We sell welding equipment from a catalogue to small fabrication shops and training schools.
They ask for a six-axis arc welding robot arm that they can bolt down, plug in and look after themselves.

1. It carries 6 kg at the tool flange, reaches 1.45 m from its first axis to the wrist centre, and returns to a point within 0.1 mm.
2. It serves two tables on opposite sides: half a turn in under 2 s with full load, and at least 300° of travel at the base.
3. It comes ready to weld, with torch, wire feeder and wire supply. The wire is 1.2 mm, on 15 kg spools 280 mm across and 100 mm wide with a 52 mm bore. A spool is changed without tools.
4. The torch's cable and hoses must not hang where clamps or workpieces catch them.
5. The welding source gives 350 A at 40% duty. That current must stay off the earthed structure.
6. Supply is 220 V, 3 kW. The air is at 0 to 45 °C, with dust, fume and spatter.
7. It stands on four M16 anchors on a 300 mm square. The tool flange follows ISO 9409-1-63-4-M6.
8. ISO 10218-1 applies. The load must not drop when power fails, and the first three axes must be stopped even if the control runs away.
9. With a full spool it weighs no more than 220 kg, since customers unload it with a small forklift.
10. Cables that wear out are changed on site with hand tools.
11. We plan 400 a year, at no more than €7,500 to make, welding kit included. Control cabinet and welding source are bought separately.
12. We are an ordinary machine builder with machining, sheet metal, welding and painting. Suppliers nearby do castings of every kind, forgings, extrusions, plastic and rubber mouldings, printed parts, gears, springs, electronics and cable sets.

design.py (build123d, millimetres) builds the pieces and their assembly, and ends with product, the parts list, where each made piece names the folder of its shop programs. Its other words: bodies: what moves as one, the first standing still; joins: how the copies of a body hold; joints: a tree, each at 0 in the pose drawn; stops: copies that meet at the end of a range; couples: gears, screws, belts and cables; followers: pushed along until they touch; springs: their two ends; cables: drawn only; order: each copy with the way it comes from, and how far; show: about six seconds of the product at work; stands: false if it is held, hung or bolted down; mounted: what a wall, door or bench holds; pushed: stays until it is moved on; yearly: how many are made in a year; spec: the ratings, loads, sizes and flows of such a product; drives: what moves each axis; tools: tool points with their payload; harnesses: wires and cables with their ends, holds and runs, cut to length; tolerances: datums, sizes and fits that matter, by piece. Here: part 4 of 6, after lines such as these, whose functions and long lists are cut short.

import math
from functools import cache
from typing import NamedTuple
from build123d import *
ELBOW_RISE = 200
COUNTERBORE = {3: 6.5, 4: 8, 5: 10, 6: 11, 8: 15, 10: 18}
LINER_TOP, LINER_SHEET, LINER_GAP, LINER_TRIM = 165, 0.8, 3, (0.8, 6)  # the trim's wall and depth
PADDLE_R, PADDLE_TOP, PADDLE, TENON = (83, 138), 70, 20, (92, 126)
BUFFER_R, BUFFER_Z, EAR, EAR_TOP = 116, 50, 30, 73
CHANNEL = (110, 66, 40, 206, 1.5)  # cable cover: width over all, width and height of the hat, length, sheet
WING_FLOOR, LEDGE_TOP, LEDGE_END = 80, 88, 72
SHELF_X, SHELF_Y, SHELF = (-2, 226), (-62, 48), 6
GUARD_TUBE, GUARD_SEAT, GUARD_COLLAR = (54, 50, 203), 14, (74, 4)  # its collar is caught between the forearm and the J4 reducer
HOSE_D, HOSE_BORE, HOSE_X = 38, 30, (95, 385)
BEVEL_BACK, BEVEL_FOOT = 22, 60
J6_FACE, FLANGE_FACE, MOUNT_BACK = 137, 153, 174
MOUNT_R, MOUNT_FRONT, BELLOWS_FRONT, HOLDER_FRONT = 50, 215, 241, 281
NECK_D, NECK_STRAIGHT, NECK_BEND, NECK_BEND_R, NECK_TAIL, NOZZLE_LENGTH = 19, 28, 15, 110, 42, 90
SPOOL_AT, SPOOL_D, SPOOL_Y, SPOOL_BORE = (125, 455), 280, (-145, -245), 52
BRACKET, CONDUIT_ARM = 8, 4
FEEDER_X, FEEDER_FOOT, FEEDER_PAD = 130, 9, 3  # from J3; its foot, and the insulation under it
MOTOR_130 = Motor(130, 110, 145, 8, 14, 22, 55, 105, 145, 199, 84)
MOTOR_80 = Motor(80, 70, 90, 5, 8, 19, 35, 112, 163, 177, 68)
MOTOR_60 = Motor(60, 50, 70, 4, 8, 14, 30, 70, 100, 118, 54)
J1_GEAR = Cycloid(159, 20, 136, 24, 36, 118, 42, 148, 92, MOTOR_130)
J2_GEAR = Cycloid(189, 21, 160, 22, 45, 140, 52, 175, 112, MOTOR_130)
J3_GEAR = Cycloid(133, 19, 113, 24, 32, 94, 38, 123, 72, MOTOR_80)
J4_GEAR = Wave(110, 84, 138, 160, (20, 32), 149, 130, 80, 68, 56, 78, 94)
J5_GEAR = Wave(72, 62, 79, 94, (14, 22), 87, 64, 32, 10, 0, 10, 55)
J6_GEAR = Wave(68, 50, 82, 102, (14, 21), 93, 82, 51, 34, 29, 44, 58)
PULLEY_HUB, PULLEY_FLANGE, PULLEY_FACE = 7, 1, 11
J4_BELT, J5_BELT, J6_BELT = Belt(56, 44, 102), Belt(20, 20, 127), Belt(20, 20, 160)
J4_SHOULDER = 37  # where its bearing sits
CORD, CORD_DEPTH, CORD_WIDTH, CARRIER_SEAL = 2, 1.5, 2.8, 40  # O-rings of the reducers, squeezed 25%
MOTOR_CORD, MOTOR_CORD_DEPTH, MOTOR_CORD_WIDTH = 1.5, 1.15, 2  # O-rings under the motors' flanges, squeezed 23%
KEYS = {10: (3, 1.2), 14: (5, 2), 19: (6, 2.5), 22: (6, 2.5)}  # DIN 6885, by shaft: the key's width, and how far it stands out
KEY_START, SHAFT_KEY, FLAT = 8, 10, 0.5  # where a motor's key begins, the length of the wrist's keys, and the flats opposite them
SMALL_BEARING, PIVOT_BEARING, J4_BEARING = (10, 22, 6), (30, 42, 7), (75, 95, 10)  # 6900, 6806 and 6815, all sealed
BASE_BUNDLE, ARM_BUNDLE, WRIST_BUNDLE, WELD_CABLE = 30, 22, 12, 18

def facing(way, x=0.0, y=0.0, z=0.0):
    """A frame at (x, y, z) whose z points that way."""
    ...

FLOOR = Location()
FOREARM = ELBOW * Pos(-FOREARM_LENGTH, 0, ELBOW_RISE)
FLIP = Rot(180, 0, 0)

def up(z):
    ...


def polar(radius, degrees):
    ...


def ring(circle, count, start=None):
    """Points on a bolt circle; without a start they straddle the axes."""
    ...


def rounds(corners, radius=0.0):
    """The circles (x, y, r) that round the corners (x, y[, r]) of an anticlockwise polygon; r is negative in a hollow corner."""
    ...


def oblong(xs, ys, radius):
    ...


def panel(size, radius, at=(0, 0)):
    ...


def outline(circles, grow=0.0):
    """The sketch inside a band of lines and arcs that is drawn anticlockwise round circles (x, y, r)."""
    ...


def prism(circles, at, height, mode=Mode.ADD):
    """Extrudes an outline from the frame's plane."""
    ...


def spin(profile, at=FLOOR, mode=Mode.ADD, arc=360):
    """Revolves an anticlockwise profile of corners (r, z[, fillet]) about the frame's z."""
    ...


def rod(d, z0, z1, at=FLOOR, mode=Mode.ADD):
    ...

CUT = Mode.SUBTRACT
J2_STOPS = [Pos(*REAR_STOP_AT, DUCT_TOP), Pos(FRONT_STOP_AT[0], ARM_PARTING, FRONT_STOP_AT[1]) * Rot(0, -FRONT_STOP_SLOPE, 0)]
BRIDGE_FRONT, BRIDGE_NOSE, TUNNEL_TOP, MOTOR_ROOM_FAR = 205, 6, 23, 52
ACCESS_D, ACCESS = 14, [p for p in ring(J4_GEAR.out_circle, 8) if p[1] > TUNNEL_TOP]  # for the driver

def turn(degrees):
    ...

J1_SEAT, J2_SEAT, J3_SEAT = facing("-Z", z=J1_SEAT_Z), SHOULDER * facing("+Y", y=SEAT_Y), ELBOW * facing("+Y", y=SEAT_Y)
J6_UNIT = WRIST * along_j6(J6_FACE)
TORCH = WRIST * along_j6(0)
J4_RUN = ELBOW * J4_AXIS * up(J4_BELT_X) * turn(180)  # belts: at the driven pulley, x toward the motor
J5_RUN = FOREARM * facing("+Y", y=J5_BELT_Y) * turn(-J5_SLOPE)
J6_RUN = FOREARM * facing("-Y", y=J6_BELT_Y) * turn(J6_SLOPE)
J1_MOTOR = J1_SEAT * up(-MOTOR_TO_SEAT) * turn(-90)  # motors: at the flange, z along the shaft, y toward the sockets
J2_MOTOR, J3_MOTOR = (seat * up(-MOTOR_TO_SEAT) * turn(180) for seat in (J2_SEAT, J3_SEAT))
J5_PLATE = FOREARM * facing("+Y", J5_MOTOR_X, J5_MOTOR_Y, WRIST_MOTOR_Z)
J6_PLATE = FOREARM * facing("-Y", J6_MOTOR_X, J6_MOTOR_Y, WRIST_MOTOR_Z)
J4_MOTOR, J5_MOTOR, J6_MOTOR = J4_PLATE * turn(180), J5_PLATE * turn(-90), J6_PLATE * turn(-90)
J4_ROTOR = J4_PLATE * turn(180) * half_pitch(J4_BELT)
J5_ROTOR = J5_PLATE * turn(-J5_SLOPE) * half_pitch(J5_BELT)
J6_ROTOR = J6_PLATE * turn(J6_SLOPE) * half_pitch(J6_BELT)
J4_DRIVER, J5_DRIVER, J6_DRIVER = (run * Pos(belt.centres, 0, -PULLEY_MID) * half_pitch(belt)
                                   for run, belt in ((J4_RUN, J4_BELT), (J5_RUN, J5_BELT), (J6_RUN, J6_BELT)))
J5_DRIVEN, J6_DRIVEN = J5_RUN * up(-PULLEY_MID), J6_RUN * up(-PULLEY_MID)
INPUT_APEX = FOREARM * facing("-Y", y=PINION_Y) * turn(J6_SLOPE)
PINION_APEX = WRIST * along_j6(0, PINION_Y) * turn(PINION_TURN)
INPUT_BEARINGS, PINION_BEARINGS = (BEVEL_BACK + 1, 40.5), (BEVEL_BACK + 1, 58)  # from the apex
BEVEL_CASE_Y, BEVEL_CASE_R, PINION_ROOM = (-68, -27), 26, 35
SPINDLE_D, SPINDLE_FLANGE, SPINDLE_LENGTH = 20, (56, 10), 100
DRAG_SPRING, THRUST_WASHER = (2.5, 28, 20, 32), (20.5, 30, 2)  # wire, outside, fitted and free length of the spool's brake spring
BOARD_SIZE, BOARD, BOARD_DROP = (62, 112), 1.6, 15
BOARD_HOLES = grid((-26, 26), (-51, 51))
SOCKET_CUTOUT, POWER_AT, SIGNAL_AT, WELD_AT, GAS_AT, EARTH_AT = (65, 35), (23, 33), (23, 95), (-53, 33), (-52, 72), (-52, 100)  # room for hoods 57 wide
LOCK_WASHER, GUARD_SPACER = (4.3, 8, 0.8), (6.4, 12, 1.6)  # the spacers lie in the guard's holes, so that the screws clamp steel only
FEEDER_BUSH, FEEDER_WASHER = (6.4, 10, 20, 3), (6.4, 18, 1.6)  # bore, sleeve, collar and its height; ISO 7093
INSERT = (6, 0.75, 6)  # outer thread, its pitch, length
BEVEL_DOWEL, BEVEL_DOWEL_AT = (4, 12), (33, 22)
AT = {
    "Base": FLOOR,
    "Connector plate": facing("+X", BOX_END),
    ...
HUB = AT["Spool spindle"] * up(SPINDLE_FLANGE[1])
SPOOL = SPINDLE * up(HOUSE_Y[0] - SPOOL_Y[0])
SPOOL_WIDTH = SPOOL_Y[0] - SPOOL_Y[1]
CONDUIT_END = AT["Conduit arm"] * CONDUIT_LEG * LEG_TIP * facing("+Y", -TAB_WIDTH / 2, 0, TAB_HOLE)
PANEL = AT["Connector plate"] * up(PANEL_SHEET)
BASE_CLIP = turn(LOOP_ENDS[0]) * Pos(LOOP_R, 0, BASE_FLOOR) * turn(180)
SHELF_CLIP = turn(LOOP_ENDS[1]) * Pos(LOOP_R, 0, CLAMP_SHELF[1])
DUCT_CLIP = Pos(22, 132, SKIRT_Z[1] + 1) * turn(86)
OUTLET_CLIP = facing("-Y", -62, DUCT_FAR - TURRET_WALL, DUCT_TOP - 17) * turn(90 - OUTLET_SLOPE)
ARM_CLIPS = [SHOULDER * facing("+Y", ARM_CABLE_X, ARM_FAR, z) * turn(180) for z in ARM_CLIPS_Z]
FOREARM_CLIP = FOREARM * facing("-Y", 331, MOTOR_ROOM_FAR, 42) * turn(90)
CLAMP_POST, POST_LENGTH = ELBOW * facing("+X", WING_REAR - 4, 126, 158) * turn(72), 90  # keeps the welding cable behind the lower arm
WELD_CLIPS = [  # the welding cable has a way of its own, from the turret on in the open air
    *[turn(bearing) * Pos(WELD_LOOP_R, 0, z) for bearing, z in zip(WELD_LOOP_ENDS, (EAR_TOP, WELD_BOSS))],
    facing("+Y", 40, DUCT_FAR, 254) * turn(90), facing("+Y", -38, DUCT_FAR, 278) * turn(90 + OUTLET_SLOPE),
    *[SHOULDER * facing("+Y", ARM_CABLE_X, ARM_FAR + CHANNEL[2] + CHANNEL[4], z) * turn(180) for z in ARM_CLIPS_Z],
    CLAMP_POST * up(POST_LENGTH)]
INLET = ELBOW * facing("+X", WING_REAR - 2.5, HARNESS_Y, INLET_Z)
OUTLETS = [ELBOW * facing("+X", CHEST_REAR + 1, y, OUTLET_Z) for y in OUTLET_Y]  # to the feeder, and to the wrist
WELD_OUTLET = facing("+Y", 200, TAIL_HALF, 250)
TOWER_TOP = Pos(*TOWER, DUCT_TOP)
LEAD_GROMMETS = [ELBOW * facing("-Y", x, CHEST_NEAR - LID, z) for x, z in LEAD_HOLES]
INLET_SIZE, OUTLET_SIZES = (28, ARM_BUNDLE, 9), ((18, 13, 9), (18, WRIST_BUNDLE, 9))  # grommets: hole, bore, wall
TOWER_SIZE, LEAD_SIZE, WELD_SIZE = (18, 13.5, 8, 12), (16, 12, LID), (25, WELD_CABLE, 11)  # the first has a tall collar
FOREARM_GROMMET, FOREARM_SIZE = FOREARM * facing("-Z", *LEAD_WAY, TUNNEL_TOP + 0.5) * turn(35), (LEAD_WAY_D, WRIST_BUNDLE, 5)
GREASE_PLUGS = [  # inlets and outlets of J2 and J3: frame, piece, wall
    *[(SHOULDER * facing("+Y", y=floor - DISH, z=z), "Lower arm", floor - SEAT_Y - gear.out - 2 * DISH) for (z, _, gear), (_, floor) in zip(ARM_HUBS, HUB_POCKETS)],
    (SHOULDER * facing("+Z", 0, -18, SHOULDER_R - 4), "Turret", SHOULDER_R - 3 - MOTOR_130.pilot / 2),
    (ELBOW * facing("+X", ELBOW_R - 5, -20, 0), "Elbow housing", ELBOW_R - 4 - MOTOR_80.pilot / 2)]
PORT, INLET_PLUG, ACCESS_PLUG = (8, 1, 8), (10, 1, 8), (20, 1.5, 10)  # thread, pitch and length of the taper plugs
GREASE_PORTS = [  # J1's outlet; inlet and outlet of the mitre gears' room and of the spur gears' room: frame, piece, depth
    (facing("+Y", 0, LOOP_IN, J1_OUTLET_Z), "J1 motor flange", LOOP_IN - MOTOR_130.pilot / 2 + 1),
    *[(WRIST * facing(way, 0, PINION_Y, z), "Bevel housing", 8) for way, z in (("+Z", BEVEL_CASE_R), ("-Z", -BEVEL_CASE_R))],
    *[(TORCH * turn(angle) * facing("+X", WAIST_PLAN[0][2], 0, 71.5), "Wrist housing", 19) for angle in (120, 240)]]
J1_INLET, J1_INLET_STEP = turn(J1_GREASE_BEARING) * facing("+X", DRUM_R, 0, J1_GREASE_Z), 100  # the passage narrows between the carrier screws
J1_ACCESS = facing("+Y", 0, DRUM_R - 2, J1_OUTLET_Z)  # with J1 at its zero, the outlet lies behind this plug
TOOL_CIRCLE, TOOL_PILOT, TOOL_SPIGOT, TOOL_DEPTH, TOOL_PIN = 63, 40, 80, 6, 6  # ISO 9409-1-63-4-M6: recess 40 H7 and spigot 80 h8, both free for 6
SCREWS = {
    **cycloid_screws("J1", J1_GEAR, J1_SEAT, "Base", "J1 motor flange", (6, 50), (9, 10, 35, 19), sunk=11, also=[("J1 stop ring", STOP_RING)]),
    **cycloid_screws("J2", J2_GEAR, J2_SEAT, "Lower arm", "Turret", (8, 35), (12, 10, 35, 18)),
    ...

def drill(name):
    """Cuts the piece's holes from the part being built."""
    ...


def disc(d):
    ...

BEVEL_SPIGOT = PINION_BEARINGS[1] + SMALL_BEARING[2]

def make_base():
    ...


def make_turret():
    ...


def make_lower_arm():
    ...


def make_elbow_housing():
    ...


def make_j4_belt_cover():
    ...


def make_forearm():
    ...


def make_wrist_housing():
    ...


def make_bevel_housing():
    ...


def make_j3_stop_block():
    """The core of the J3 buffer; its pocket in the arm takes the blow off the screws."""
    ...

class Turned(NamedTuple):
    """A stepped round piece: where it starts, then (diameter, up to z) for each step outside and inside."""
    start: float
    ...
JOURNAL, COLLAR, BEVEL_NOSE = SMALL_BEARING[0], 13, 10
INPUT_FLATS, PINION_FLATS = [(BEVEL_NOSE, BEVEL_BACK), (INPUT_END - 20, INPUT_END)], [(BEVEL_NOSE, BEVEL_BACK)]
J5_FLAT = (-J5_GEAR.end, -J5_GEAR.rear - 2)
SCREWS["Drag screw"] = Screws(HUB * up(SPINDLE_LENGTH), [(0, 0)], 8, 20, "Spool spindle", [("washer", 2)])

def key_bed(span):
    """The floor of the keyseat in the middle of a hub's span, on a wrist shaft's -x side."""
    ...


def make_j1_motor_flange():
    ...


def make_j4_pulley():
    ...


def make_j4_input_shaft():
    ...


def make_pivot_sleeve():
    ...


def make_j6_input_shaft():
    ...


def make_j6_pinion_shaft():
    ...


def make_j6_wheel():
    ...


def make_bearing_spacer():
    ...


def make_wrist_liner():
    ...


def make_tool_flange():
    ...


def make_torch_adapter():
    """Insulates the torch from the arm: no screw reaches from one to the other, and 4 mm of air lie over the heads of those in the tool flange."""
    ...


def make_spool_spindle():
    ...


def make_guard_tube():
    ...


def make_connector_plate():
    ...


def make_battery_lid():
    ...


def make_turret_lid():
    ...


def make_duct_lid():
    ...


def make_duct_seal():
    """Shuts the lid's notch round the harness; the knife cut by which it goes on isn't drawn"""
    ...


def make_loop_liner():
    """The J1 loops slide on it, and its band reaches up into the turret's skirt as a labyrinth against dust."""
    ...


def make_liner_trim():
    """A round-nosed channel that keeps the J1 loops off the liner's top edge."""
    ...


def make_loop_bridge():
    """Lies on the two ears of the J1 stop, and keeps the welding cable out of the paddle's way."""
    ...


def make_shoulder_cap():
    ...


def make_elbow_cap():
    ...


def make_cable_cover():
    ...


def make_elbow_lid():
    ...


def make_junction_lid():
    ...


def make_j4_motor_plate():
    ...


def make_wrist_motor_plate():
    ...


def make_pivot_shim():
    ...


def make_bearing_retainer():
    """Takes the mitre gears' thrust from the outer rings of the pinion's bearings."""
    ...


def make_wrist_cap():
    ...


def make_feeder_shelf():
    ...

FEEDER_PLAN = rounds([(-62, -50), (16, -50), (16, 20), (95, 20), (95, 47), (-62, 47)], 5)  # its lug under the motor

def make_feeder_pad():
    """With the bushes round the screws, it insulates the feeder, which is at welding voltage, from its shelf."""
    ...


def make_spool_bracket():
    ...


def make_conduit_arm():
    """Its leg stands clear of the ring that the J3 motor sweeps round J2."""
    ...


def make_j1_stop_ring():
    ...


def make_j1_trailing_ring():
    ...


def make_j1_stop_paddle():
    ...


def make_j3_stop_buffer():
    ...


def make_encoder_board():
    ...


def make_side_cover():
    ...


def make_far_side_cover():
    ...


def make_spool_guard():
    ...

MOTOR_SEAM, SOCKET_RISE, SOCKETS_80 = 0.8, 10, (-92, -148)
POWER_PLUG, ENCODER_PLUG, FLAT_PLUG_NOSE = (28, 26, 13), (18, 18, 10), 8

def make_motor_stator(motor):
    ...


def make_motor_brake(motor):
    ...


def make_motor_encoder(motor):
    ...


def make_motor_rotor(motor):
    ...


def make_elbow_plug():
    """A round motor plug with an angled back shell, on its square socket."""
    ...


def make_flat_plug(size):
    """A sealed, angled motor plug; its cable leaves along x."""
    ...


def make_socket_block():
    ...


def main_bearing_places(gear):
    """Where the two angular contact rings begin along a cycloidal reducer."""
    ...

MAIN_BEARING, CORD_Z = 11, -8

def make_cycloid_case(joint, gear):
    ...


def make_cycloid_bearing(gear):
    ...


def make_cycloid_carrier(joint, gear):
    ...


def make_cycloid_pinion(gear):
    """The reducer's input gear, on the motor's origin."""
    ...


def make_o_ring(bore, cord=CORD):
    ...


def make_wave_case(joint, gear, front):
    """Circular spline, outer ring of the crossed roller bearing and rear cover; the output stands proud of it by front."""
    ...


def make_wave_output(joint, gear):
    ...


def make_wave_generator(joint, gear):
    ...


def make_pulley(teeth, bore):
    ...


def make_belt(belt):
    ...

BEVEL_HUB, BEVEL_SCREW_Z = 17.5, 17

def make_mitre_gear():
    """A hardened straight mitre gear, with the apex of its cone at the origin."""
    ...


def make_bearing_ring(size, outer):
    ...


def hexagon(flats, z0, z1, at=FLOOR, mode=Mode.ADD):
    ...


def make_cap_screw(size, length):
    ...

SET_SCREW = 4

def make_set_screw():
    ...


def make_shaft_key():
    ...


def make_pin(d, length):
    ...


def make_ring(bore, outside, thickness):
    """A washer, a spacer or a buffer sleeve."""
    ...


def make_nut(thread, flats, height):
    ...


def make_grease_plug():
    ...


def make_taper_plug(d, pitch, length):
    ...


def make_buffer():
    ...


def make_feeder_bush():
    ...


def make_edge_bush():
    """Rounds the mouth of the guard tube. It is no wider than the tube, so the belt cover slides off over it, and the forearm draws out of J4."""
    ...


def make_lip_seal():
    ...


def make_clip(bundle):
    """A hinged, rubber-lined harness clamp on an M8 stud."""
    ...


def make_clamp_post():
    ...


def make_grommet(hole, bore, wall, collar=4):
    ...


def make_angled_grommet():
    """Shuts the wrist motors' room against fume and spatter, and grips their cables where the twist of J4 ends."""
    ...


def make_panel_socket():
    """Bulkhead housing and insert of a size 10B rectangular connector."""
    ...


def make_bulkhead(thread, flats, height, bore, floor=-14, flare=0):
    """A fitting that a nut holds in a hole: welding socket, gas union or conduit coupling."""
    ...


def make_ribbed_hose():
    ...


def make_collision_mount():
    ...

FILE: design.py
def make_mount_bellows():
    folds = [p for k in range(3) for p in ((35 - 2 * k, MOUNT_FRONT + 8 * k + 1, 1.5), (35 - 2 * k, MOUNT_FRONT + 8 * k + 6, 1.5), (28 - 2 * k, MOUNT_FRONT + 8 * k + 8))]
    with BuildPart() as bellows:
        spin([(20, MOUNT_FRONT), (30, MOUNT_FRONT), *folds, (26, BELLOWS_FRONT), (20, BELLOWS_FRONT)])
    return bellows.part


HOLDER_SCREWS, HOLDER_SCREW = [Pos(x, y, BELLOWS_FRONT + 16.5) for x, y in ring(41, 4, 20)], 8


def make_torch_holder():
    z = BELLOWS_FRONT
    with BuildPart() as holder:
        spin([(4, MOUNT_FRONT), (20, MOUNT_FRONT), (20, z), (28, z, 1), (28, z + 6), (25, z + 6), (25, z + 8), (27, z + 8), (26, z + 17, 3), (13.5, z + 18),
              (13.5, HOLDER_FRONT, 1), (NECK_D / 2, HOLDER_FRONT), (NECK_D / 2, z + 18), (4, z + 18)])
        prism(oblong((-8, 8), (-27, -11), 3), up(z + 24), HOLDER_FRONT - z - 25)  # ears of the neck's clamp
        rod(7, -11, 11, facing("+X", 0, -20, z + 32))
        for at in HOLDER_SCREWS:
            rod(COUNTERBORE[3], 0, 3, at, CUT)
            rod(3, -HOLDER_SCREW - 1, 0, at, CUT)
    return holder.part


NECK_BENT = HOLDER_FRONT + NECK_STRAIGHT
NECK_KNEE = Pos(0, -NECK_BEND_R, NECK_BENT) * Rot(NECK_BEND, 0, 0) * Pos(0, NECK_BEND_R)
NOZZLE = TORCH * NECK_KNEE * up(NECK_TAIL)
TIP_SEAT = NOZZLE_LENGTH - 26


def make_torch_neck():
    with BuildPart() as neck:
        for d, mode in ((NECK_D, Mode.ADD), (5, CUT)):
            rod(d, BELLOWS_FRONT + 18, NECK_BENT, mode=mode)
            revolve(up(NECK_BENT) * outline(disc(d)), Axis((0, -NECK_BEND_R, NECK_BENT), (1, 0, 0)), NECK_BEND, mode=mode)
            rod(d, 0, NECK_TAIL, NECK_KNEE, mode)
        spin(Turned(0, [(14, 36), (10, TIP_SEAT)], [(5, TIP_SEAT)]).profile, NECK_KNEE * up(NECK_TAIL))  # gas diffuser
        rod(2, -6, 6, NECK_KNEE * facing("+X", z=NECK_TAIL + 48), CUT)
    return neck.part


def make_gas_nozzle():
    with BuildPart() as nozzle:
        spin([(7, 0), (10, 0, 1), (10, 26), (9.5, 27), (10, 28), (10, NOZZLE_LENGTH - 26, 30), (7.5, NOZZLE_LENGTH), (6, NOZZLE_LENGTH), (7, NOZZLE_LENGTH - 20)])
    return nozzle.part


def make_contact_tip():
    with BuildPart() as tip:
        spin([(0.7, TIP_SEAT - 6), (2.5, TIP_SEAT - 6), (2.5, TIP_SEAT), (4, TIP_SEAT), (4, NOZZLE_LENGTH - 4), (2.5, NOZZLE_LENGTH + 4), (0.7, NOZZLE_LENGTH + 4)])
    return tip.part


WIRE_Z = ELBOW_RISE - LEDGE_TOP - SHELF - FEEDER_PAD  # the wire's line above the pad
FEEDER_MOTOR, FEEDER_DRIVE = facing("+Y", 16, 0, WIRE_Z - 8), facing("+Y", 16, 0, WIRE_Z - 38)
FEEDER_NOSE, FEEDER_FRONT, FEEDER_INLET, INLET_THREAD = -96, -60, 86, (-8, 4)
FEEDER_LINE = facing("+X", z=WIRE_Z)
FRAME_BACK, FRAME_FACE, ROLLER_PLATE = 22, 16, 10  # faces of the frame's upright, from the wire's line
FEEDER_MOTOR_R, GEAR_CASE_R, GEAR_CASE_FACE = 62, 40.5, 8.5
ROLLER_X, ROLLER_D, ROLLER_WIDTH, ROLLER_AXLE, ROLLER_GAP = (-50, -22), 26, 12, 8, 0.4
ROLLER_BEARING = (14, 1 - FRAME_BACK, -FRAME_FACE - 2)
FEED_ROLLERS = [facing("-Y", x, 0, WIRE_Z - (ROLLER_D + ROLLER_GAP) / 2) for x in ROLLER_X]
PRESSURE_ARMS = [facing("-Y", x, 0, WIRE_Z + (ROLLER_D + ROLLER_GAP) / 2) * Rot(0, angle, 0) for x, angle in zip(ROLLER_X, (180, 0))]  # at the axle, x toward the knob
ARM_PIVOT, ARM_TAIL, ARM_WIDTH, ARM_PIN = (-8, 19), (20, 24), 19, 5
PRESSURE_KNOBS = [at * facing("+Y", *ARM_TAIL) for at in PRESSURE_ARMS]
KNOB_STUD = 27
BLOCK_END, BLOCK_HALF, BLOCK_RISE = -66, 24, 16  # the brass block that takes the torch's power pin
BLOCK_MIDDLE = (FEEDER_NOSE + BLOCK_END) / 2
FEEDER_LUG = facing("+Y", BLOCK_MIDDLE, BLOCK_HALF + 12, WIRE_Z)  # takes the welding cable
POWER_PIN, PIN_SLEEVE = (15.9, 22), (18, 20)  # diameter and length of the shank, which is the Tweco 5/8 inch one, and of the crimp sleeve
PIN_CLAMP, PIN_SCREW = facing("-Y", FEEDER_NOSE + 6, -POWER_PIN[0] / 2, WIRE_Z), (6, 20)  # at the screw's tip
VALVE_Y, VALVE_Z, VALVE, VALVE_CORE, VALVE_COIL = -19, 18, 16, 6, (24, 46)
GAS_PIPE, GAS_PIPE_X, GAS_PIPE_Z = 5, FEEDER_FRONT + 9, (VALVE_Z + 4, WIRE_Z - BLOCK_RISE + 5)
GEAR_CASE_SCREWS = [FEEDER_DRIVE * Pos(*polar(GEAR_CASE_R - 5.5, angle), GEAR_CASE_FACE + 3.4) * FLIP for angle in (-45, 45, 135)]
FEEDER_MOTOR_SCREWS, CASE_SCREW = [FEEDER_MOTOR * Pos(x, y, FRAME_BACK + 4) for x, y in ring(2 * FEEDER_MOTOR_R - 8, 4)], 10


def case_screw_holes(places):
    for at in places:
        rod(COUNTERBORE[3], 0, 4, at, CUT)
        rod(3, -CASE_SCREW - 0.5, 0, at, CUT)


def make_wire_feeder():
    """The feeder's frame: foot, upright with the motor's flange, and roller plate."""
    back = facing("-Y", y=FRAME_BACK)
    with BuildPart() as frame:
        prism(FEEDER_PLAN, FLOOR, FEEDER_FOOT)
        prism(rounds([(FEEDER_FRONT, 8), (68, 8), (58, 50), (FEEDER_FRONT, WIRE_Z - BLOCK_RISE), (FEEDER_NOSE + 6, WIRE_Z - BLOCK_RISE), (FEEDER_NOSE + 6, 34, 22), (FEEDER_FRONT, 32, 5)]),
              back, FRAME_BACK - FRAME_FACE)
        spin([(0, FRAME_FACE - 2), (FEEDER_MOTOR_R, FRAME_FACE - 2, 1.5), (FEEDER_MOTOR_R, FRAME_BACK), (0, FRAME_BACK)], FEEDER_MOTOR)
        prism(oblong((BLOCK_END, INLET_THREAD[1]), (WIRE_Z - 30, WIRE_Z + 40), 8), back, FRAME_BACK - ROLLER_PLATE)
        prism(oblong((-9, ROLLER_PLATE + 4), (-9, BLOCK_RISE), 3), FEEDER_LINE * up(INLET_THREAD[0]), INLET_THREAD[1] - INLET_THREAD[0])  # takes the inlet guide
        rod(12, *INLET_THREAD, FEEDER_LINE, CUT)
        rod(2 * GEAR_CASE_R + 0.4, GEAR_CASE_FACE - 0.5, FRAME_FACE + 1, FEEDER_DRIVE, CUT)
        for roller, arm in zip(FEED_ROLLERS, PRESSURE_ARMS):
            rod(ROLLER_AXLE, ROLLER_BEARING[1], 0, roller, CUT)
            rod(*ROLLER_BEARING, roller, CUT)
            rod(ARM_PIN, -ROLLER_PLATE, ARM_WIDTH / 2 + 1.5, arm * Pos(*ARM_PIVOT))
        rod(ARM_PIN, -KNOB_STUD - 1, 0, PRESSURE_KNOBS[1], CUT)
        case_screw_holes(GEAR_CASE_SCREWS + FEEDER_MOTOR_SCREWS)
        drill("Wire feeder")
    return frame.part


def make_feeder_motor():
    r, y = FEEDER_MOTOR_R, FRAME_BACK
    with BuildPart() as motor:  # a pancake motor
        spin([(0, y), (r, y, 0.8), (r, y + 4, 0.8), (r - 7.5, y + 4), (r - 8, y + 26, 6), (22, y + 30, 2), (20, y + 38, 2), (0, y + 38)], FEEDER_MOTOR)
        case_screw_holes(FEEDER_MOTOR_SCREWS)
    return motor.part


def make_feeder_gear_case():
    with BuildPart() as case:
        spin([(0, GEAR_CASE_FACE), (GEAR_CASE_R, GEAR_CASE_FACE, 2), (GEAR_CASE_R, FRAME_FACE + 1), (0, FRAME_FACE + 1)], FEEDER_DRIVE)
        spin([(0, -22), (27, -22, 1.5), (27.5, -18), (29, -18, 1), (30, GEAR_CASE_FACE), (0, GEAR_CASE_FACE)], FEEDER_DRIVE)  # bearing boss and its cap
        case_screw_holes(GEAR_CASE_SCREWS)
    return case.part


def make_feed_roller():
    """A driven roller with a V groove, with its shaft and the bearing that lies in the frame."""
    r, half, shaft = ROLLER_D / 2, ROLLER_WIDTH / 2, ROLLER_AXLE / 2
    seat, back, front = ROLLER_BEARING
    with BuildPart() as roller:
        spin([(0, back), (seat / 2, back), (seat / 2, front), (shaft, front), (shaft, -half), (r, -half, 0.5), (r, -0.6), (r - 1.4, 0), (r, 0.6),
              (r, half, 0.5), (7, half), (7, half + 5, 1), (0, half + 5)])
        hexagon(4, half + 2, half + 5, mode=CUT)
    return roller.part


def make_pressure_roller():
    with BuildPart() as roller:
        spin(Turned(-ROLLER_WIDTH / 2, [(ROLLER_D, ROLLER_WIDTH / 2)], [(ROLLER_AXLE, ROLLER_WIDTH / 2)]).profile)
    return roller.part


def make_pressure_arm():
    (x, top), half = ARM_TAIL, ROLLER_WIDTH / 2 + 0.2
    with BuildPart() as arm:
        prism([(0, 0, 7), (x + 3, top - 3, 3), (*ARM_PIVOT, top - ARM_PIVOT[1])], up(-ARM_WIDTH / 2), ARM_WIDTH)
        spin([(ROLLER_AXLE / 2, -half), (ROLLER_D / 2 + 1, -half), (ROLLER_D / 2 + 1, half), (ROLLER_AXLE / 2, half)], mode=CUT)  # leaves the roller's axle
        rod(ARM_PIN, -ARM_WIDTH, ARM_WIDTH, Pos(*ARM_PIVOT), CUT)
        rod(ARM_PIN + 1, -top, 0, facing("+Y", *ARM_TAIL), CUT)
    return arm.part


def make_pressure_knob():
    """Sets the rollers' grip; the spring inside it isn't drawn"""
    with BuildPart() as knob:
        spin([(0, -KNOB_STUD), (ARM_PIN / 2, -KNOB_STUD), (ARM_PIN / 2, 0), (6.5, 0), (6.5, 10), (8.5, 11), (8.5, 22, 2), (0, 22)])
        for x, y in ring(19, 8):
            rod(4, 10, 22, Pos(x, y), CUT)
    return knob.part


def make_torch_block():
    """Brings welding current and gas to the power pin."""
    with BuildPart() as block:
        prism(panel((2 * BLOCK_HALF, 2 * BLOCK_RISE), 2), FEEDER_LINE * up(FEEDER_NOSE), BLOCK_END - FEEDER_NOSE)
        rod(17, -12, 0, FEEDER_LUG)
        rod(POWER_PIN[0] + 0.05, FEEDER_NOSE, FEEDER_NOSE + POWER_PIN[1] + 0.5, FEEDER_LINE, CUT)
        rod(2, FEEDER_NOSE, BLOCK_END, FEEDER_LINE, CUT)
        rod(PIN_SCREW[0], -1, BLOCK_HALF, PIN_CLAMP, CUT)
        rod(ARM_PIN, -KNOB_STUD - 1, 0, PRESSURE_KNOBS[0], CUT)
        rod(3, WIRE_Z - BLOCK_RISE, WIRE_Z + 2, Pos(BLOCK_MIDDLE, VALVE_Y), CUT)
        rod(GAS_PIPE, *GAS_PIPE_Z, Pos(BLOCK_MIDDLE, VALVE_Y), CUT)
        rod(2.5, VALVE_Y, 0, facing("+Y", BLOCK_MIDDLE, 0, WIRE_Z), CUT)
    return block.part

def make_gas_valve():
    inlet = facing("+X", FEEDER_FRONT, VALVE_Y, VALVE_Z)
    with BuildPart() as valve:
        prism(panel((VALVE, 2 * (VALVE_Z - FEEDER_FOOT)), 2), inlet, VALVE_COIL[0])
        spin(Turned(VALVE_COIL[0] - 1, [(VALVE_CORE, VALVE_COIL[1]), (11, VALVE_COIL[1] + 4)]).profile, inlet)  # core tube and its nut
        rod(4, 0, 12, inlet, CUT)
        rod(GAS_PIPE, GAS_PIPE_Z[0], 2 * VALVE_Z, Pos(GAS_PIPE_X, VALVE_Y), CUT)
        rod(3, VALVE_Z, 2 * VALVE_Z, Pos(GAS_PIPE_X, VALVE_Y), CUT)
    return valve.part


def make_valve_coil():
    with BuildPart() as coil:
        spin(Turned(VALVE_COIL[0], [(VALVE, VALVE_COIL[1])], [(VALVE_CORE, VALVE_COIL[1])]).profile, facing("+X", FEEDER_FRONT, VALVE_Y, VALVE_Z))
    return coil.part


def make_gas_pipe():
    x, (low, high) = GAS_PIPE_X, GAS_PIPE_Z
    with BuildPart() as pipe:
        with BuildLine(Plane.XZ.offset(-VALVE_Y)):
            FilletPolyline((x, low), (x, low + 15), (BLOCK_MIDDLE, high - 15), (BLOCK_MIDDLE, high), radius=15)
        with BuildSketch(Plane((x, VALVE_Y, low))):
            Circle(GAS_PIPE / 2)
            Circle(1.5, mode=CUT)
        sweep()
    return pipe.part


def make_feeder_terminal_box():
    with BuildPart() as box:
        prism(oblong((FEEDER_FRONT, FEEDER_FRONT + 26), (VALVE_Y + VALVE / 2 + 1, FRAME_FACE), 2), up(FEEDER_FOOT), 34)
        fillet(box.edges().group_by(Axis.Z)[-1], 1.5)
    return box.part


def make_power_pin():
    """Ends the torch's hose package, and is slim enough to be threaded through the wrist with it. The gas enters at its groove."""
    (r, shank), (sleeve, end), gas = (POWER_PIN[0] / 2, POWER_PIN[1]), (PIN_SLEEVE[0] / 2, PIN_SLEEVE[1]), FEEDER_NOSE - BLOCK_MIDDLE
    with BuildPart() as pin:
        spin([(1, -shank), (r, -shank, 1.5), (r, gas - 2), (r - 1.5, gas - 2), (r - 1.5, gas + 2), (r, gas + 2), (r, 0), (sleeve, 0), (sleeve, end, 1), (1, end)])
        rod(2.5, gas - 1.5, end, Pos(4, 0), CUT)
        rod(2, 4, r, facing("+X", z=gas), CUT)
    return pin.part


COUPLING_THREAD = (FEEDER_INLET - 14, FEEDER_INLET - 6)  # M10 x 1


def make_feeder_inlet():
    (tip, seat), end = INLET_THREAD, COUPLING_THREAD[1]
    with BuildPart() as guide:
        spin([(1, tip), (6, tip), (6, seat), (7.5, seat), (7.5, seat + 3), (5, seat + 8), (5, end), (1, end)], FEEDER_LINE)
    return guide.part


def make_inlet_coupling():
    start, line = COUPLING_THREAD[0], FEEDER_LINE
    with BuildPart() as coupling:
        spin([(1, start), (7.5, start), (7.5, FEEDER_INLET, 1), (1, FEEDER_INLET)], line)
        hexagon(19, start, start + 6, line)
        rod(10, *COUPLING_THREAD, line, CUT)
    return coupling.part


SPOOL_CORE_R, SPOOL_WELL_R, SPOOL_CHEEK, SPOOL_WELL = 100, 68, 5, 16
DRIVE_R, DRIVE_HOLE, DRIVE_PIN = 44.5, 10, (9, 20)  # the spool's driving hole is that of ISO 544


def make_wire_spool():
    r, w, t = SPOOL_D / 2, SPOOL_WIDTH, SPOOL_CHEEK
    with BuildPart() as spool:
        spin([(SPOOL_BORE / 2, 0), (r, 0, 1), (r, t, 1), (SPOOL_CORE_R, t), (SPOOL_CORE_R, w - t), (r, w - t, 1), (r, w, 1), (SPOOL_WELL_R, w, 2),
              (SPOOL_WELL_R - 2, w - SPOOL_WELL), (SPOOL_BORE / 2, w - SPOOL_WELL)])
        spin([(SPOOL_BORE / 2 + 6, -1), (SPOOL_CORE_R - 4, -1), (SPOOL_CORE_R - 4, w - SPOOL_WELL - 4), (SPOOL_BORE / 2 + 6, w - SPOOL_WELL - 4)], mode=CUT)
        for x in (-DRIVE_R, DRIVE_R):
            rod(DRIVE_HOLE + 5, 0, w - 4, Pos(x, 0))
            rod(DRIVE_HOLE, 0, w, Pos(x, 0), CUT)
        for angle in (60, 120, 240, 300):
            prism(oblong((44, SPOOL_WELL_R + 1), (-1.5, 1.5), 0), up(w - SPOOL_WELL) * turn(angle), SPOOL_WELL - 4)
    return spool.part


def make_wire_coil():
    with BuildPart() as coil:
        rod(SPOOL_D - 10, SPOOL_CHEEK, SPOOL_WIDTH - SPOOL_CHEEK)
        Hole(SPOOL_CORE_R)
    return coil.part


HUB_SHOULDER = (HUB.inverse() * SPOOL).position.Z
HUB_THREAD, HUB_NUT, HUB_NUT_D = 50, 24, 72
SPRING_SEAT = SPINDLE_LENGTH - DRAG_SPRING[2]


def make_spool_hub():
    """Its pin takes the brake's drag and the spool's starts and stops; the nut only keeps the spool on."""
    seat = HUB_SHOULDER + SPOOL_WIDTH - SPOOL_WELL
    with BuildPart() as hub:
        spin(Turned(0, [(76, HUB_SHOULDER), (SPOOL_BORE - 0.4, seat - 2), (HUB_THREAD, seat + HUB_NUT + 2)],
                    [(SPINDLE_D, SPRING_SEAT - THRUST_WASHER[2]), (32, seat + HUB_NUT + 2)]).profile)
        prism([(28, 0, 16), (DRIVE_R, 0, 9)], FLOOR, HUB_SHOULDER)
        spin([(0, 0), (DRIVE_PIN[0] / 2, 0), (DRIVE_PIN[0] / 2, DRIVE_PIN[1], 3), (0, DRIVE_PIN[1])], Pos(DRIVE_R, 0, HUB_SHOULDER))
    return hub.part


def make_drag_spring():
    """Presses the hub on the spindle's flange with about 95 N, so that the spool doesn't run on."""
    wire, outside, length, _ = DRAG_SPRING
    with BuildPart() as spring:
        rod(outside, 0, length)
        Hole(outside / 2 - wire)
    return spring.part


def make_spool_nut():
    with BuildPart() as nut:
        rod(HUB_NUT_D, 0, 5)
        prism(rounds(ring(HUB_NUT_D, 6), 8), up(5), HUB_NUT - 5)
        Hole(HUB_THREAD / 2)
    return nut.part


# ======== Assembly

def fitted(name):
    screws = SCREWS[name]
    return [at * make_cap_screw(screws.size, screws.length) for at in screws.places]


J2_PLUGS = [J2_MOTOR * facing("+Y", 0, y, z) * turn(180) for y, z in ((MOTOR_130.square / 2, -68), (MOTOR_130.encoder / 2, -168))]
J1_SOCKETS = J1_MOTOR * facing("+Y", 0, MOTOR_130.encoder / 2, -157)
POWER_PLUGS, ENCODER_PLUGS = ([at * facing("+Y", 0, MOTOR_80.square / 2, z) * turn(angle) for at, angle in zip((J3_MOTOR, J4_MOTOR), angles)]
                              for z, angles in zip(SOCKETS_80, ((-20, -90), (-45, -60))))
SET_SCREWS = [at * facing("+X", r + SET_SCREW, 0, z) for at, r, z in (
    (J4_DRIVER, MOTOR_80.shaft / 2 + KEYS[MOTOR_80.shaft][1], PULLEY_HUB / 2), (J5_DRIVER * turn(90), MOTOR_60.shaft / 2, PULLEY_HUB / 2),
    (J6_DRIVER * turn(90), MOTOR_60.shaft / 2, PULLEY_HUB / 2), (J5_DRIVEN, JOURNAL / 2 - FLAT, PULLEY_HUB / 2), (J6_DRIVEN, JOURNAL / 2 - FLAT, PULLEY_HUB / 2),
    (INPUT_APEX, JOURNAL / 2 - FLAT, BEVEL_SCREW_Z), (PINION_APEX, JOURNAL / 2 - FLAT, BEVEL_SCREW_Z), (J4_DRIVER * turn(90), MOTOR_80.shaft / 2, PULLEY_HUB / 2))]
SHAFT_KEYS = [at * key_bed(span) for at, span in ((AT["J5 wave generator"], J5_FLAT), (INPUT_APEX, INPUT_FLATS[1]), (INPUT_APEX, INPUT_FLATS[0]), (PINION_APEX, PINION_FLATS[0]))]
SHAFT_BEARINGS = [INPUT_APEX * up(z) for z in INPUT_BEARINGS] + [PINION_APEX * up(z) for z in PINION_BEARINGS]
CYCLOIDS = ((J1_SEAT, J1_GEAR), (J2_SEAT, J2_GEAR), (J3_SEAT, J3_GEAR))
MOTOR_SEAL = up(MOTOR_CORD_DEPTH - MOTOR_CORD / 2)
PIVOT = FOREARM * facing("+Y", y=BEVEL_CASE_Y[0])
J4_SUPPORT = AT["J4 input shaft"] * up(J4_SHOULDER)
J1_STOPS = [AT["J1 stop paddle"] * Pos(BUFFER_R, BUFFER_Z) * side for side in (FLIP, up(PADDLE))]
FEEDER = AT["Wire feeder"]
PIN_AT = FEEDER * facing("-X", FEEDER_NOSE, 0, WIRE_Z)


def main_bearings(gear, seat):
    bearing = make_cycloid_bearing(gear)
    return [seat * up(z) * bearing for z in main_bearing_places(gear)]


if __name__ == "__main__":
    stator, brake, encoder, rotor = ({motor: make(motor) for motor in (MOTOR_130, MOTOR_80, MOTOR_60)}
                                     for make in (make_motor_stator, make_motor_brake, make_motor_encoder, make_motor_rotor))
    mitre_gear, wrist_pulley, set_screw = make_mitre_gear(), make_pulley(J5_BELT.driven, JOURNAL), make_set_screw()
    assembly = Compound(children=[
        AT["Base"] * make_base(),  # Base-1
        AT["Connector plate"] * make_connector_plate(),  # Connector plate-1
        AT["Battery lid"] * make_battery_lid(),  # Battery lid-1
        AT["Encoder board"] * make_encoder_board(),  # Encoder board-1
        PANEL * Pos(*POWER_AT) * make_panel_socket(),  # Power socket-1
        PANEL * Pos(*SIGNAL_AT) * make_panel_socket(),  # Signal socket-1
        PANEL * Pos(*WELD_AT) * make_bulkhead(24, 30, 22, 13, -2),  # Welding socket-1
        AT["Connector plate"] * Pos(*WELD_AT) * FLIP * make_nut(24, 29, 6),  # Welding socket nut-1
        PANEL * Pos(*GAS_AT) * make_bulkhead(12, 17, 20, 4),  # Gas union-1
        *[at * make_nut(12, 17, 6) for at in (AT["Connector plate"] * Pos(*GAS_AT) * FLIP, CONDUIT_END * up(-CONDUIT_ARM) * FLIP)],  # Bulkhead nut
        *[SCREWS[name].at * make_ring(*LOCK_WASHER) for name in ("Earth screw", "Base earth screw")],  # Earth lock washer
        *fitted("Base earth screw"),  # Base earth screw
        *[AT["Battery lid"] * Pos(x, y, -BOARD_DROP) * make_nut(3, 5.5, BOARD_DROP) for x, y in BOARD_HOLES],  # Standoff
        *fitted("Connector plate screw"),  # Connector plate screw
        *fitted("Socket screw"),  # Socket screw
        *fitted("Earth screw"),  # Earth screw
        *fitted("Battery lid screw"),  # Battery lid screw
        *fitted("Standoff screw"),  # Standoff screw
        *fitted("Board screw"),  # Board screw
        AT["J1 stop ring"] * make_j1_stop_ring(),  # J1 stop ring-1
        AT["J1 trailing ring"] * make_j1_trailing_ring(),  # J1 trailing ring-1
        AT["J1 stop paddle"] * make_j1_stop_paddle(),  # J1 stop paddle-1
        *[at * make_buffer() for at in J1_STOPS + J2_STOPS],  # Stop buffer
        AT["Loop liner"] * make_loop_liner(),  # Loop liner-1
        AT["Loop liner"] * up(LINER_TOP) * make_liner_trim(),  # Liner trim-1
        AT["Loop bridge"] * make_loop_bridge(),  # Loop bridge-1
        *fitted("Bridge screw"),  # Bridge screw
        *[at * make_taper_plug(*PORT) for at, _, _ in GREASE_PORTS],  # Taper plug
        J1_ACCESS * make_taper_plug(*ACCESS_PLUG),  # Access plug-1
        J1_INLET * make_taper_plug(*INLET_PLUG),  # Inlet plug-1
        *[at * make_clip(WELD_CABLE) for at in WELD_CLIPS],  # Welding cable clamp
        CLAMP_POST * make_clamp_post(),  # Clamp post-1
        *[at * up(-CHANNEL[4]) * FLIP * make_nut(8, 13, 4) for at in WELD_CLIPS[4:6]],  # Clamp nut
        WELD_OUTLET * make_grommet(*WELD_SIZE),  # Welding cable grommet-1
        *[at * make_clip(BASE_BUNDLE) for at in (BASE_CLIP, SHELF_CLIP)],  # Base harness clamp
        *[at * make_clip(ARM_BUNDLE) for at in (DUCT_CLIP, OUTLET_CLIP, *ARM_CLIPS)],  # Arm harness clamp
        FOREARM_CLIP * make_clip(WRIST_BUNDLE),  # Forearm harness clamp-1
        AT["J1 reducer case"] * make_cycloid_case("J1", J1_GEAR),  # J1 reducer case-1
        AT["J1 reducer carrier"] * make_cycloid_carrier("J1", J1_GEAR),  # J1 reducer carrier-1
        *main_bearings(J1_GEAR, J1_SEAT),  # J1 main bearing
        J1_MOTOR * make_cycloid_pinion(J1_GEAR),  # J1 input pinion-1
        J1_SEAT * up(CORD_Z) * make_o_ring(J1_GEAR.pilot_d - 2 * CORD_DEPTH),  # J1 O-ring-1
        *fitted("J1 case screw"),  # J1 case screw
        *fitted("J1 carrier screw"),  # J1 carrier screw
        *fitted("J1 motor screw"),  # J1 motor screw
        *fitted("J1 pinion screw"),  # J1 pinion screw
        AT["J2 reducer case"] * make_cycloid_case("J2", J2_GEAR),  # J2 reducer case-1
        AT["J2 reducer carrier"] * make_cycloid_carrier("J2", J2_GEAR),  # J2 reducer carrier-1
        *main_bearings(J2_GEAR, J2_SEAT),  # J2 main bearing
        J2_MOTOR * make_cycloid_pinion(J2_GEAR),  # J2 input pinion-1
        J2_SEAT * up(CORD_Z) * make_o_ring(J2_GEAR.pilot_d - 2 * CORD_DEPTH),  # J2 O-ring-1
        *fitted("J2 case screw"),  # J2 case screw
        *fitted("J2 carrier screw"),  # J2 carrier screw
        *fitted("J2 motor screw"),  # J2 motor screw
        *fitted("J2 pinion screw"),  # J2 pinion screw
        AT["J3 reducer case"] * make_cycloid_case("J3", J3_GEAR),  # J3 reducer case-1
        AT["J3 reducer carrier"] * make_cycloid_carrier("J3", J3_GEAR),  # J3 reducer carrier-1
        *main_bearings(J3_GEAR, J3_SEAT),  # J3 main bearing
        J3_MOTOR * make_cycloid_pinion(J3_GEAR),  # J3 input pinion-1
        J3_SEAT * up(CORD_Z) * make_o_ring(J3_GEAR.pilot_d - 2 * CORD_DEPTH),  # J3 O-ring-1
        *[seat * up(gear.out - CORD_DEPTH + CORD / 2) * make_o_ring(CARRIER_SEAL) for seat, gear in CYCLOIDS],  # Carrier O-ring
        *[at * MOTOR_SEAL * make_o_ring(MOTOR_130.pilot, MOTOR_CORD) for at in (J1_MOTOR, J2_MOTOR)],  # Large motor O-ring
        J3_MOTOR * MOTOR_SEAL * make_o_ring(MOTOR_80.pilot, MOTOR_CORD),  # Small motor O-ring-1
        *fitted("J3 case screw"),  # J3 case screw
        *fitted("J3 carrier screw"),  # J3 carrier screw
        *fitted("J3 motor screw"),  # J3 motor screw
        *fitted("J3 pinion screw"),  # J3 pinion screw
        *[at * stator[MOTOR_130] for at in (J1_MOTOR, J2_MOTOR)],  # Servo 130 stator
        *[at * brake[MOTOR_130] for at in (J1_MOTOR, J2_MOTOR)],  # Servo 130 brake
        *[at * encoder[MOTOR_130] for at in (J1_MOTOR, J2_MOTOR)],  # Servo 130 encoder
        *[at * rotor[MOTOR_130] for at in (J1_MOTOR, J2_MOTOR)],  # Servo 130 rotor
        *[at * stator[MOTOR_80] for at in (J3_MOTOR, J4_MOTOR)],  # Servo 80 stator
        *[at * brake[MOTOR_80] for at in (J3_MOTOR, J4_MOTOR)],  # Servo 80 brake
        *[at * encoder[MOTOR_80] for at in (J3_MOTOR, J4_MOTOR)],  # Servo 80 encoder
        *[at * rotor[MOTOR_80] for at in (J3_MOTOR, J4_ROTOR)],  # Servo 80 rotor
        *[at * stator[MOTOR_60] for at in (J5_MOTOR, J6_MOTOR)],  # Servo 60 stator
        *[at * brake[MOTOR_60] for at in (J5_MOTOR, J6_MOTOR)],  # Servo 60 brake
        *[at * encoder[MOTOR_60] for at in (J5_MOTOR, J6_MOTOR)],  # Servo 60 encoder
        *[at * rotor[MOTOR_60] for at in (J5_ROTOR, J6_ROTOR)],  # Servo 60 rotor
        J1_SOCKETS * make_socket_block(),  # J1 socket block-1
        *[at * make_elbow_plug() for at in J2_PLUGS],  # Motor plug
        *[at * make_flat_plug(POWER_PLUG) for at in POWER_PLUGS],  # Power plug
        *[at * make_flat_plug(ENCODER_PLUG) for at in ENCODER_PLUGS],  # Encoder plug
        AT["J1 motor flange"] * make_j1_motor_flange(),  # J1 motor flange-1
        AT["Turret"] * make_turret(),  # Turret-1
        AT["Turret lid"] * make_turret_lid(),  # Turret lid-1
        AT["Duct lid"] * make_duct_lid(),  # Duct lid-1
        *fitted("Neck screw"),  # Neck screw
        *fitted("Turret lid screw"),  # Turret lid screw
        *fitted("Duct lid screw"),  # Duct lid screw
        AT["Duct seal"] * make_duct_seal(),  # Duct seal-1
        TOWER_TOP * make_grommet(*TOWER_SIZE),  # Turret grommet-1
        *[at * make_grease_plug() for at, _, _ in GREASE_PLUGS],  # Grease plug
        AT["Lower arm"] * make_lower_arm(),  # Lower arm-1
        AT["Shoulder cap"] * make_shoulder_cap(),  # Shoulder cap-1
        AT["Elbow cap"] * make_elbow_cap(),  # Elbow cap-1
        AT["Cable cover"] * make_cable_cover(),  # Cable cover-1
        *fitted("Shoulder cap screw"),  # Shoulder cap screw
        *fitted("Elbow cap screw"),  # Elbow cap screw
        *fitted("Cable cover screw"),  # Cable cover screw
        *fitted("J3 stop screw"),  # J3 stop screw
        AT["J3 stop block"] * make_j3_stop_block(),  # J3 stop block-1
        AT["J3 stop buffer"] * make_j3_stop_buffer(),  # J3 stop buffer-1
        AT["Elbow housing"] * make_elbow_housing(),  # Elbow housing-1
        AT["Elbow lid"] * make_elbow_lid(),  # Elbow lid-1
        AT["Junction lid"] * make_junction_lid(),  # Junction lid-1
        *fitted("Elbow lid screw"),  # Elbow lid screw
        *fitted("Junction lid screw"),  # Junction lid screw
        INLET * make_grommet(*INLET_SIZE),  # Inlet grommet-1
        OUTLETS[0] * make_grommet(*OUTLET_SIZES[0]),  # Outlet grommet-1
        OUTLETS[1] * make_grommet(*OUTLET_SIZES[1]),  # Wrist lead grommet-1
        *[at * make_grommet(*LEAD_SIZE) for at in LEAD_GROMMETS],  # Lead grommet
        AT["J4 reducer case"] * make_wave_case("J4", J4_GEAR, 4),  # J4 reducer case-1
        AT["J4 reducer output"] * make_wave_output("J4", J4_GEAR),  # J4 reducer output-1
        AT["J4 wave generator"] * make_wave_generator("J4", J4_GEAR),  # J4 wave generator-1
        AT["J4 input shaft"] * make_j4_input_shaft(),  # J4 input shaft-1
        J4_SUPPORT * make_bearing_ring(J4_BEARING, False),  # J4 bearing inner ring-1
        J4_SUPPORT * make_bearing_ring(J4_BEARING, True),  # J4 bearing outer ring-1
        AT["J4 motor plate"] * make_j4_motor_plate(),  # J4 motor plate-1
        J4_DRIVER * make_pulley(J4_BELT.driver, MOTOR_80.shaft),  # J4 motor pulley-1
        J4_RUN * make_belt(J4_BELT),  # J4 belt-1
        *fitted("J4 case screw"),  # J4 case screw
        *fitted("J4 plate screw"),  # J4 plate screw
        *fitted("J4 motor screw"),  # J4 motor screw
        AT["J5 reducer case"] * make_wave_case("J5", J5_GEAR, 3),  # J5 reducer case-1
        AT["J5 reducer output"] * make_wave_output("J5", J5_GEAR),  # J5 reducer output-1
        AT["J5 wave generator"] * make_wave_generator("J5", J5_GEAR),  # J5 wave generator-1
        *[at * make_wrist_motor_plate() for at in (J5_PLATE, J6_PLATE)],  # Wrist motor plate
        *[at * make_pulley(J5_BELT.driver, MOTOR_60.shaft) for at in (J5_DRIVER, J6_DRIVER)],  # Wrist motor pulley
        J5_RUN * make_belt(J5_BELT),  # J5 belt-1
        *fitted("J5 case screw"),  # J5 case screw
        *fitted("J5 plate screw"),  # J5 plate screw
        *fitted("J5 motor screw"),  # J5 motor screw
        AT["J6 reducer case"] * make_wave_case("J6", J6_GEAR, 3),  # J6 reducer case-1
        AT["J6 reducer output"] * make_wave_output("J6", J6_GEAR),  # J6 reducer output-1
        AT["J6 wave generator"] * make_wave_generator("J6", J6_GEAR),  # J6 wave generator-1
        J6_RUN * make_belt(J6_BELT),  # J6 belt-1
        *fitted("J6 case screw"),  # J6 case screw
        *fitted("J6 plate screw"),  # J6 plate screw
        *fitted("J6 motor screw"),  # J6 motor screw
        AT["J4 pulley"] * make_j4_pulley(),  # J4 pulley-1
        AT["J4 belt cover"] * make_j4_belt_cover(),  # J4 belt cover-1
        AT["Forearm"] * make_forearm(),  # Forearm-1
        AT["Guard tube"] * make_guard_tube(),  # Guard tube-1
        AT["Guard tube"] * up(GUARD_TUBE[2]) * make_edge_bush(),  # Edge bush-1
        AT["Side cover"] * make_side_cover(),  # Side cover-1
        AT["Far side cover"] * make_far_side_cover(),  # Far side cover-1
        *fitted("J4 output screw"),  # J4 output screw
        *fitted("J4 pulley screw"),  # J4 pulley screw
        *fitted("J4 cover screw"),  # J4 cover screw
        *fitted("Side cover screw"),  # Side cover screw
        *fitted("Far cover screw"),  # Far cover screw
        *[at * wrist_pulley for at in (J5_DRIVEN, J6_DRIVEN)],  # Wrist pulley
        *[at * set_screw for at in SET_SCREWS],  # Set screw
        *[FOREARM * facing("-X", BRIDGE_FRONT, y, z) * make_grommet(ACCESS_D, 0, 6) for y, z in ACCESS],  # Blind grommet
        FOREARM_GROMMET * make_angled_grommet(),  # Forearm grommet-1
        AT["Wrist housing"] * make_wrist_housing(),  # Wrist housing-1
        AT["Bevel housing"] * make_bevel_housing(),  # Bevel housing-1
        AT["Pivot sleeve"] * make_pivot_sleeve(),  # Pivot sleeve-1
        AT["Pivot shim"] * make_pivot_shim(),  # Pivot shim-1
        TORCH * Pos(*BEVEL_DOWEL_AT, BEVEL_FOOT - BEVEL_DOWEL[1] / 2) * make_pin(*BEVEL_DOWEL),  # Bevel housing dowel-1
        J6_UNIT * make_lip_seal(),  # Wrist seal-1
        AT["J6 wheel"] * make_j6_wheel(),  # J6 wheel-1
        AT["Wrist cap"] * make_wrist_cap(),  # Wrist cap-1
        AT["Wrist liner"] * make_wrist_liner(),  # Wrist liner-1
        AT["Tool flange"] * make_tool_flange(),  # Tool flange-1
        *fitted("J5 output screw"),  # J5 output screw
        *fitted("Pivot screw"),  # Pivot screw
        *fitted("Bevel housing screw"),  # Bevel housing screw
        *fitted("Liner screw"),  # Liner screw
        *fitted("J6 wheel screw"),  # J6 wheel screw
        *fitted("Tool flange screw"),  # Tool flange screw
        INPUT_APEX * make_j6_input_shaft(),  # J6 input shaft-1
        PINION_APEX * make_j6_pinion_shaft(),  # J6 pinion shaft-1
        *[at * mitre_gear for at in (INPUT_APEX, PINION_APEX)],  # Mitre gear
        SHAFT_BEARINGS[2] * up(SMALL_BEARING[2]) * make_bearing_spacer(),  # Bearing spacer-1
        PINION_APEX * up(BEVEL_SPIGOT) * make_bearing_retainer(),  # Bearing retainer-1
        *[at * make_shaft_key() for at in SHAFT_KEYS],  # Shaft key
        *[at * make_bearing_ring(SMALL_BEARING, False) for at in SHAFT_BEARINGS],  # Shaft bearing inner ring
        PIVOT * make_bearing_ring(PIVOT_BEARING, False),  # Pivot bearing inner ring-1
        *[at * make_bearing_ring(SMALL_BEARING, True) for at in SHAFT_BEARINGS],  # Shaft bearing outer ring
        PIVOT * make_bearing_ring(PIVOT_BEARING, True),  # Pivot bearing outer ring-1
        AT["Torch adapter"] * make_torch_adapter(),  # Torch adapter-1
        *[TORCH * Pos(x, y, MOUNT_BACK - INSERT[2]) * make_ring(4, INSERT[0], INSERT[2]) for x, y in SCREWS["Mount screw"].spots],  # Threaded insert
        AT["Collision mount"] * make_collision_mount(),  # Collision mount-1
        *fitted("Adapter screw"),  # Adapter screw
        *fitted("Mount screw"),  # Mount screw
        AT["Torch adapter"] * Pos(0, TOOL_CIRCLE / 2, -8) * make_pin(TOOL_PIN, 16),  # Tool dowel-1
        TORCH * make_mount_bellows(),  # Mount bellows-1
        TORCH * make_torch_holder(),  # Torch holder-1
        *[TORCH * at * make_cap_screw(3, HOLDER_SCREW) for at in HOLDER_SCREWS],  # Holder screw
        TORCH * make_torch_neck(),  # Torch neck-1
        NOZZLE * make_gas_nozzle(),  # Gas nozzle-1
        NOZZLE * make_contact_tip(),  # Contact tip-1
        FOREARM * facing("+X", HOSE_X[0]) * make_ribbed_hose(),  # Ribbed hose-1
        AT["Wire feeder"] * make_feeder_inlet(),  # Feeder inlet-1
        AT["Wire feeder"] * make_inlet_coupling(),  # Inlet coupling-1
        HUB * make_spool_hub(),  # Spool hub-1
        SPOOL * make_wire_spool(),  # Wire spool-1
        SPOOL * make_wire_coil(),  # Wire coil-1
        SPOOL * up(SPOOL_WIDTH - SPOOL_WELL) * make_spool_nut(),  # Spool nut-1
        AT["Feeder shelf"] * make_feeder_shelf(),  # Feeder shelf-1
        AT["Wire feeder"] * make_wire_feeder(),  # Wire feeder-1
        AT["Feeder pad"] * make_feeder_pad(),  # Feeder pad-1
        *[AT["Wire feeder"] * Pos(x, y, FEEDER_FOOT) * make_feeder_bush() for x, y in SCREWS["Feeder screw"].spots],  # Feeder bush
        *[AT["Wire feeder"] * Pos(x, y, FEEDER_FOOT + FEEDER_BUSH[3]) * make_ring(*FEEDER_WASHER) for x, y in SCREWS["Feeder screw"].spots],  # Feeder washer
        FEEDER * make_feeder_motor(),  # Feeder motor-1
        FEEDER * make_feeder_gear_case(),  # Feeder gear case-1
        *[FEEDER * at * make_cap_screw(3, CASE_SCREW) for at in GEAR_CASE_SCREWS + FEEDER_MOTOR_SCREWS],  # Feeder case screw
        *[FEEDER * at * make_feed_roller() for at in FEED_ROLLERS],  # Feed roller
        *[FEEDER * at * make_pressure_roller() for at in PRESSURE_ARMS],  # Pressure roller
        *[FEEDER * at * make_pressure_arm() for at in PRESSURE_ARMS],  # Pressure arm

        *[FEEDER * at * make_pressure_knob() for at in PRESSURE_KNOBS],  # Pressure knob
        FEEDER * make_torch_block(),  # Torch block-1
        FEEDER * make_gas_valve(),  # Gas valve-1
        FEEDER * make_valve_coil(),  # Valve coil-1
        FEEDER * make_gas_pipe(),  # Gas pipe-1
        FEEDER * make_feeder_terminal_box(),  # Feeder terminal box-1
        PIN_AT * make_power_pin(),  # Power pin-1
        FEEDER * PIN_CLAMP * up(PIN_SCREW[1]) * make_cap_screw(*PIN_SCREW),  # Power pin screw-1
        AT["Spool bracket"] * make_spool_bracket(),  # Spool bracket-1
        AT["Conduit arm"] * make_conduit_arm(),  # Conduit arm-1
        AT["Spool guard"] * make_spool_guard(),  # Spool guard-1
        AT["Spool spindle"] * make_spool_spindle(),  # Spool spindle-1
        *fitted("Shelf screw"),  # Shelf screw
        *fitted("Feeder screw"),  # Feeder screw
        *fitted("Bracket screw"),  # Bracket screw
        *fitted("Spindle screw"),  # Spindle screw
        *[AT["Spool guard"] * Pos(x, y) * make_ring(*GUARD_SPACER) for x, y in SCREWS["Spindle screw"].spots],  # Guard spacer
        *fitted("Drag screw"),  # Drag screw
        HUB * up(SPRING_SEAT) * make_drag_spring(),  # Drag spring-1
        HUB * up(SPRING_SEAT - THRUST_WASHER[2]) * make_ring(*THRUST_WASHER),  # Thrust washer-1
        SCREWS["Drag screw"].at * make_ring(8.4, 30, 2),  # Drag washer-1
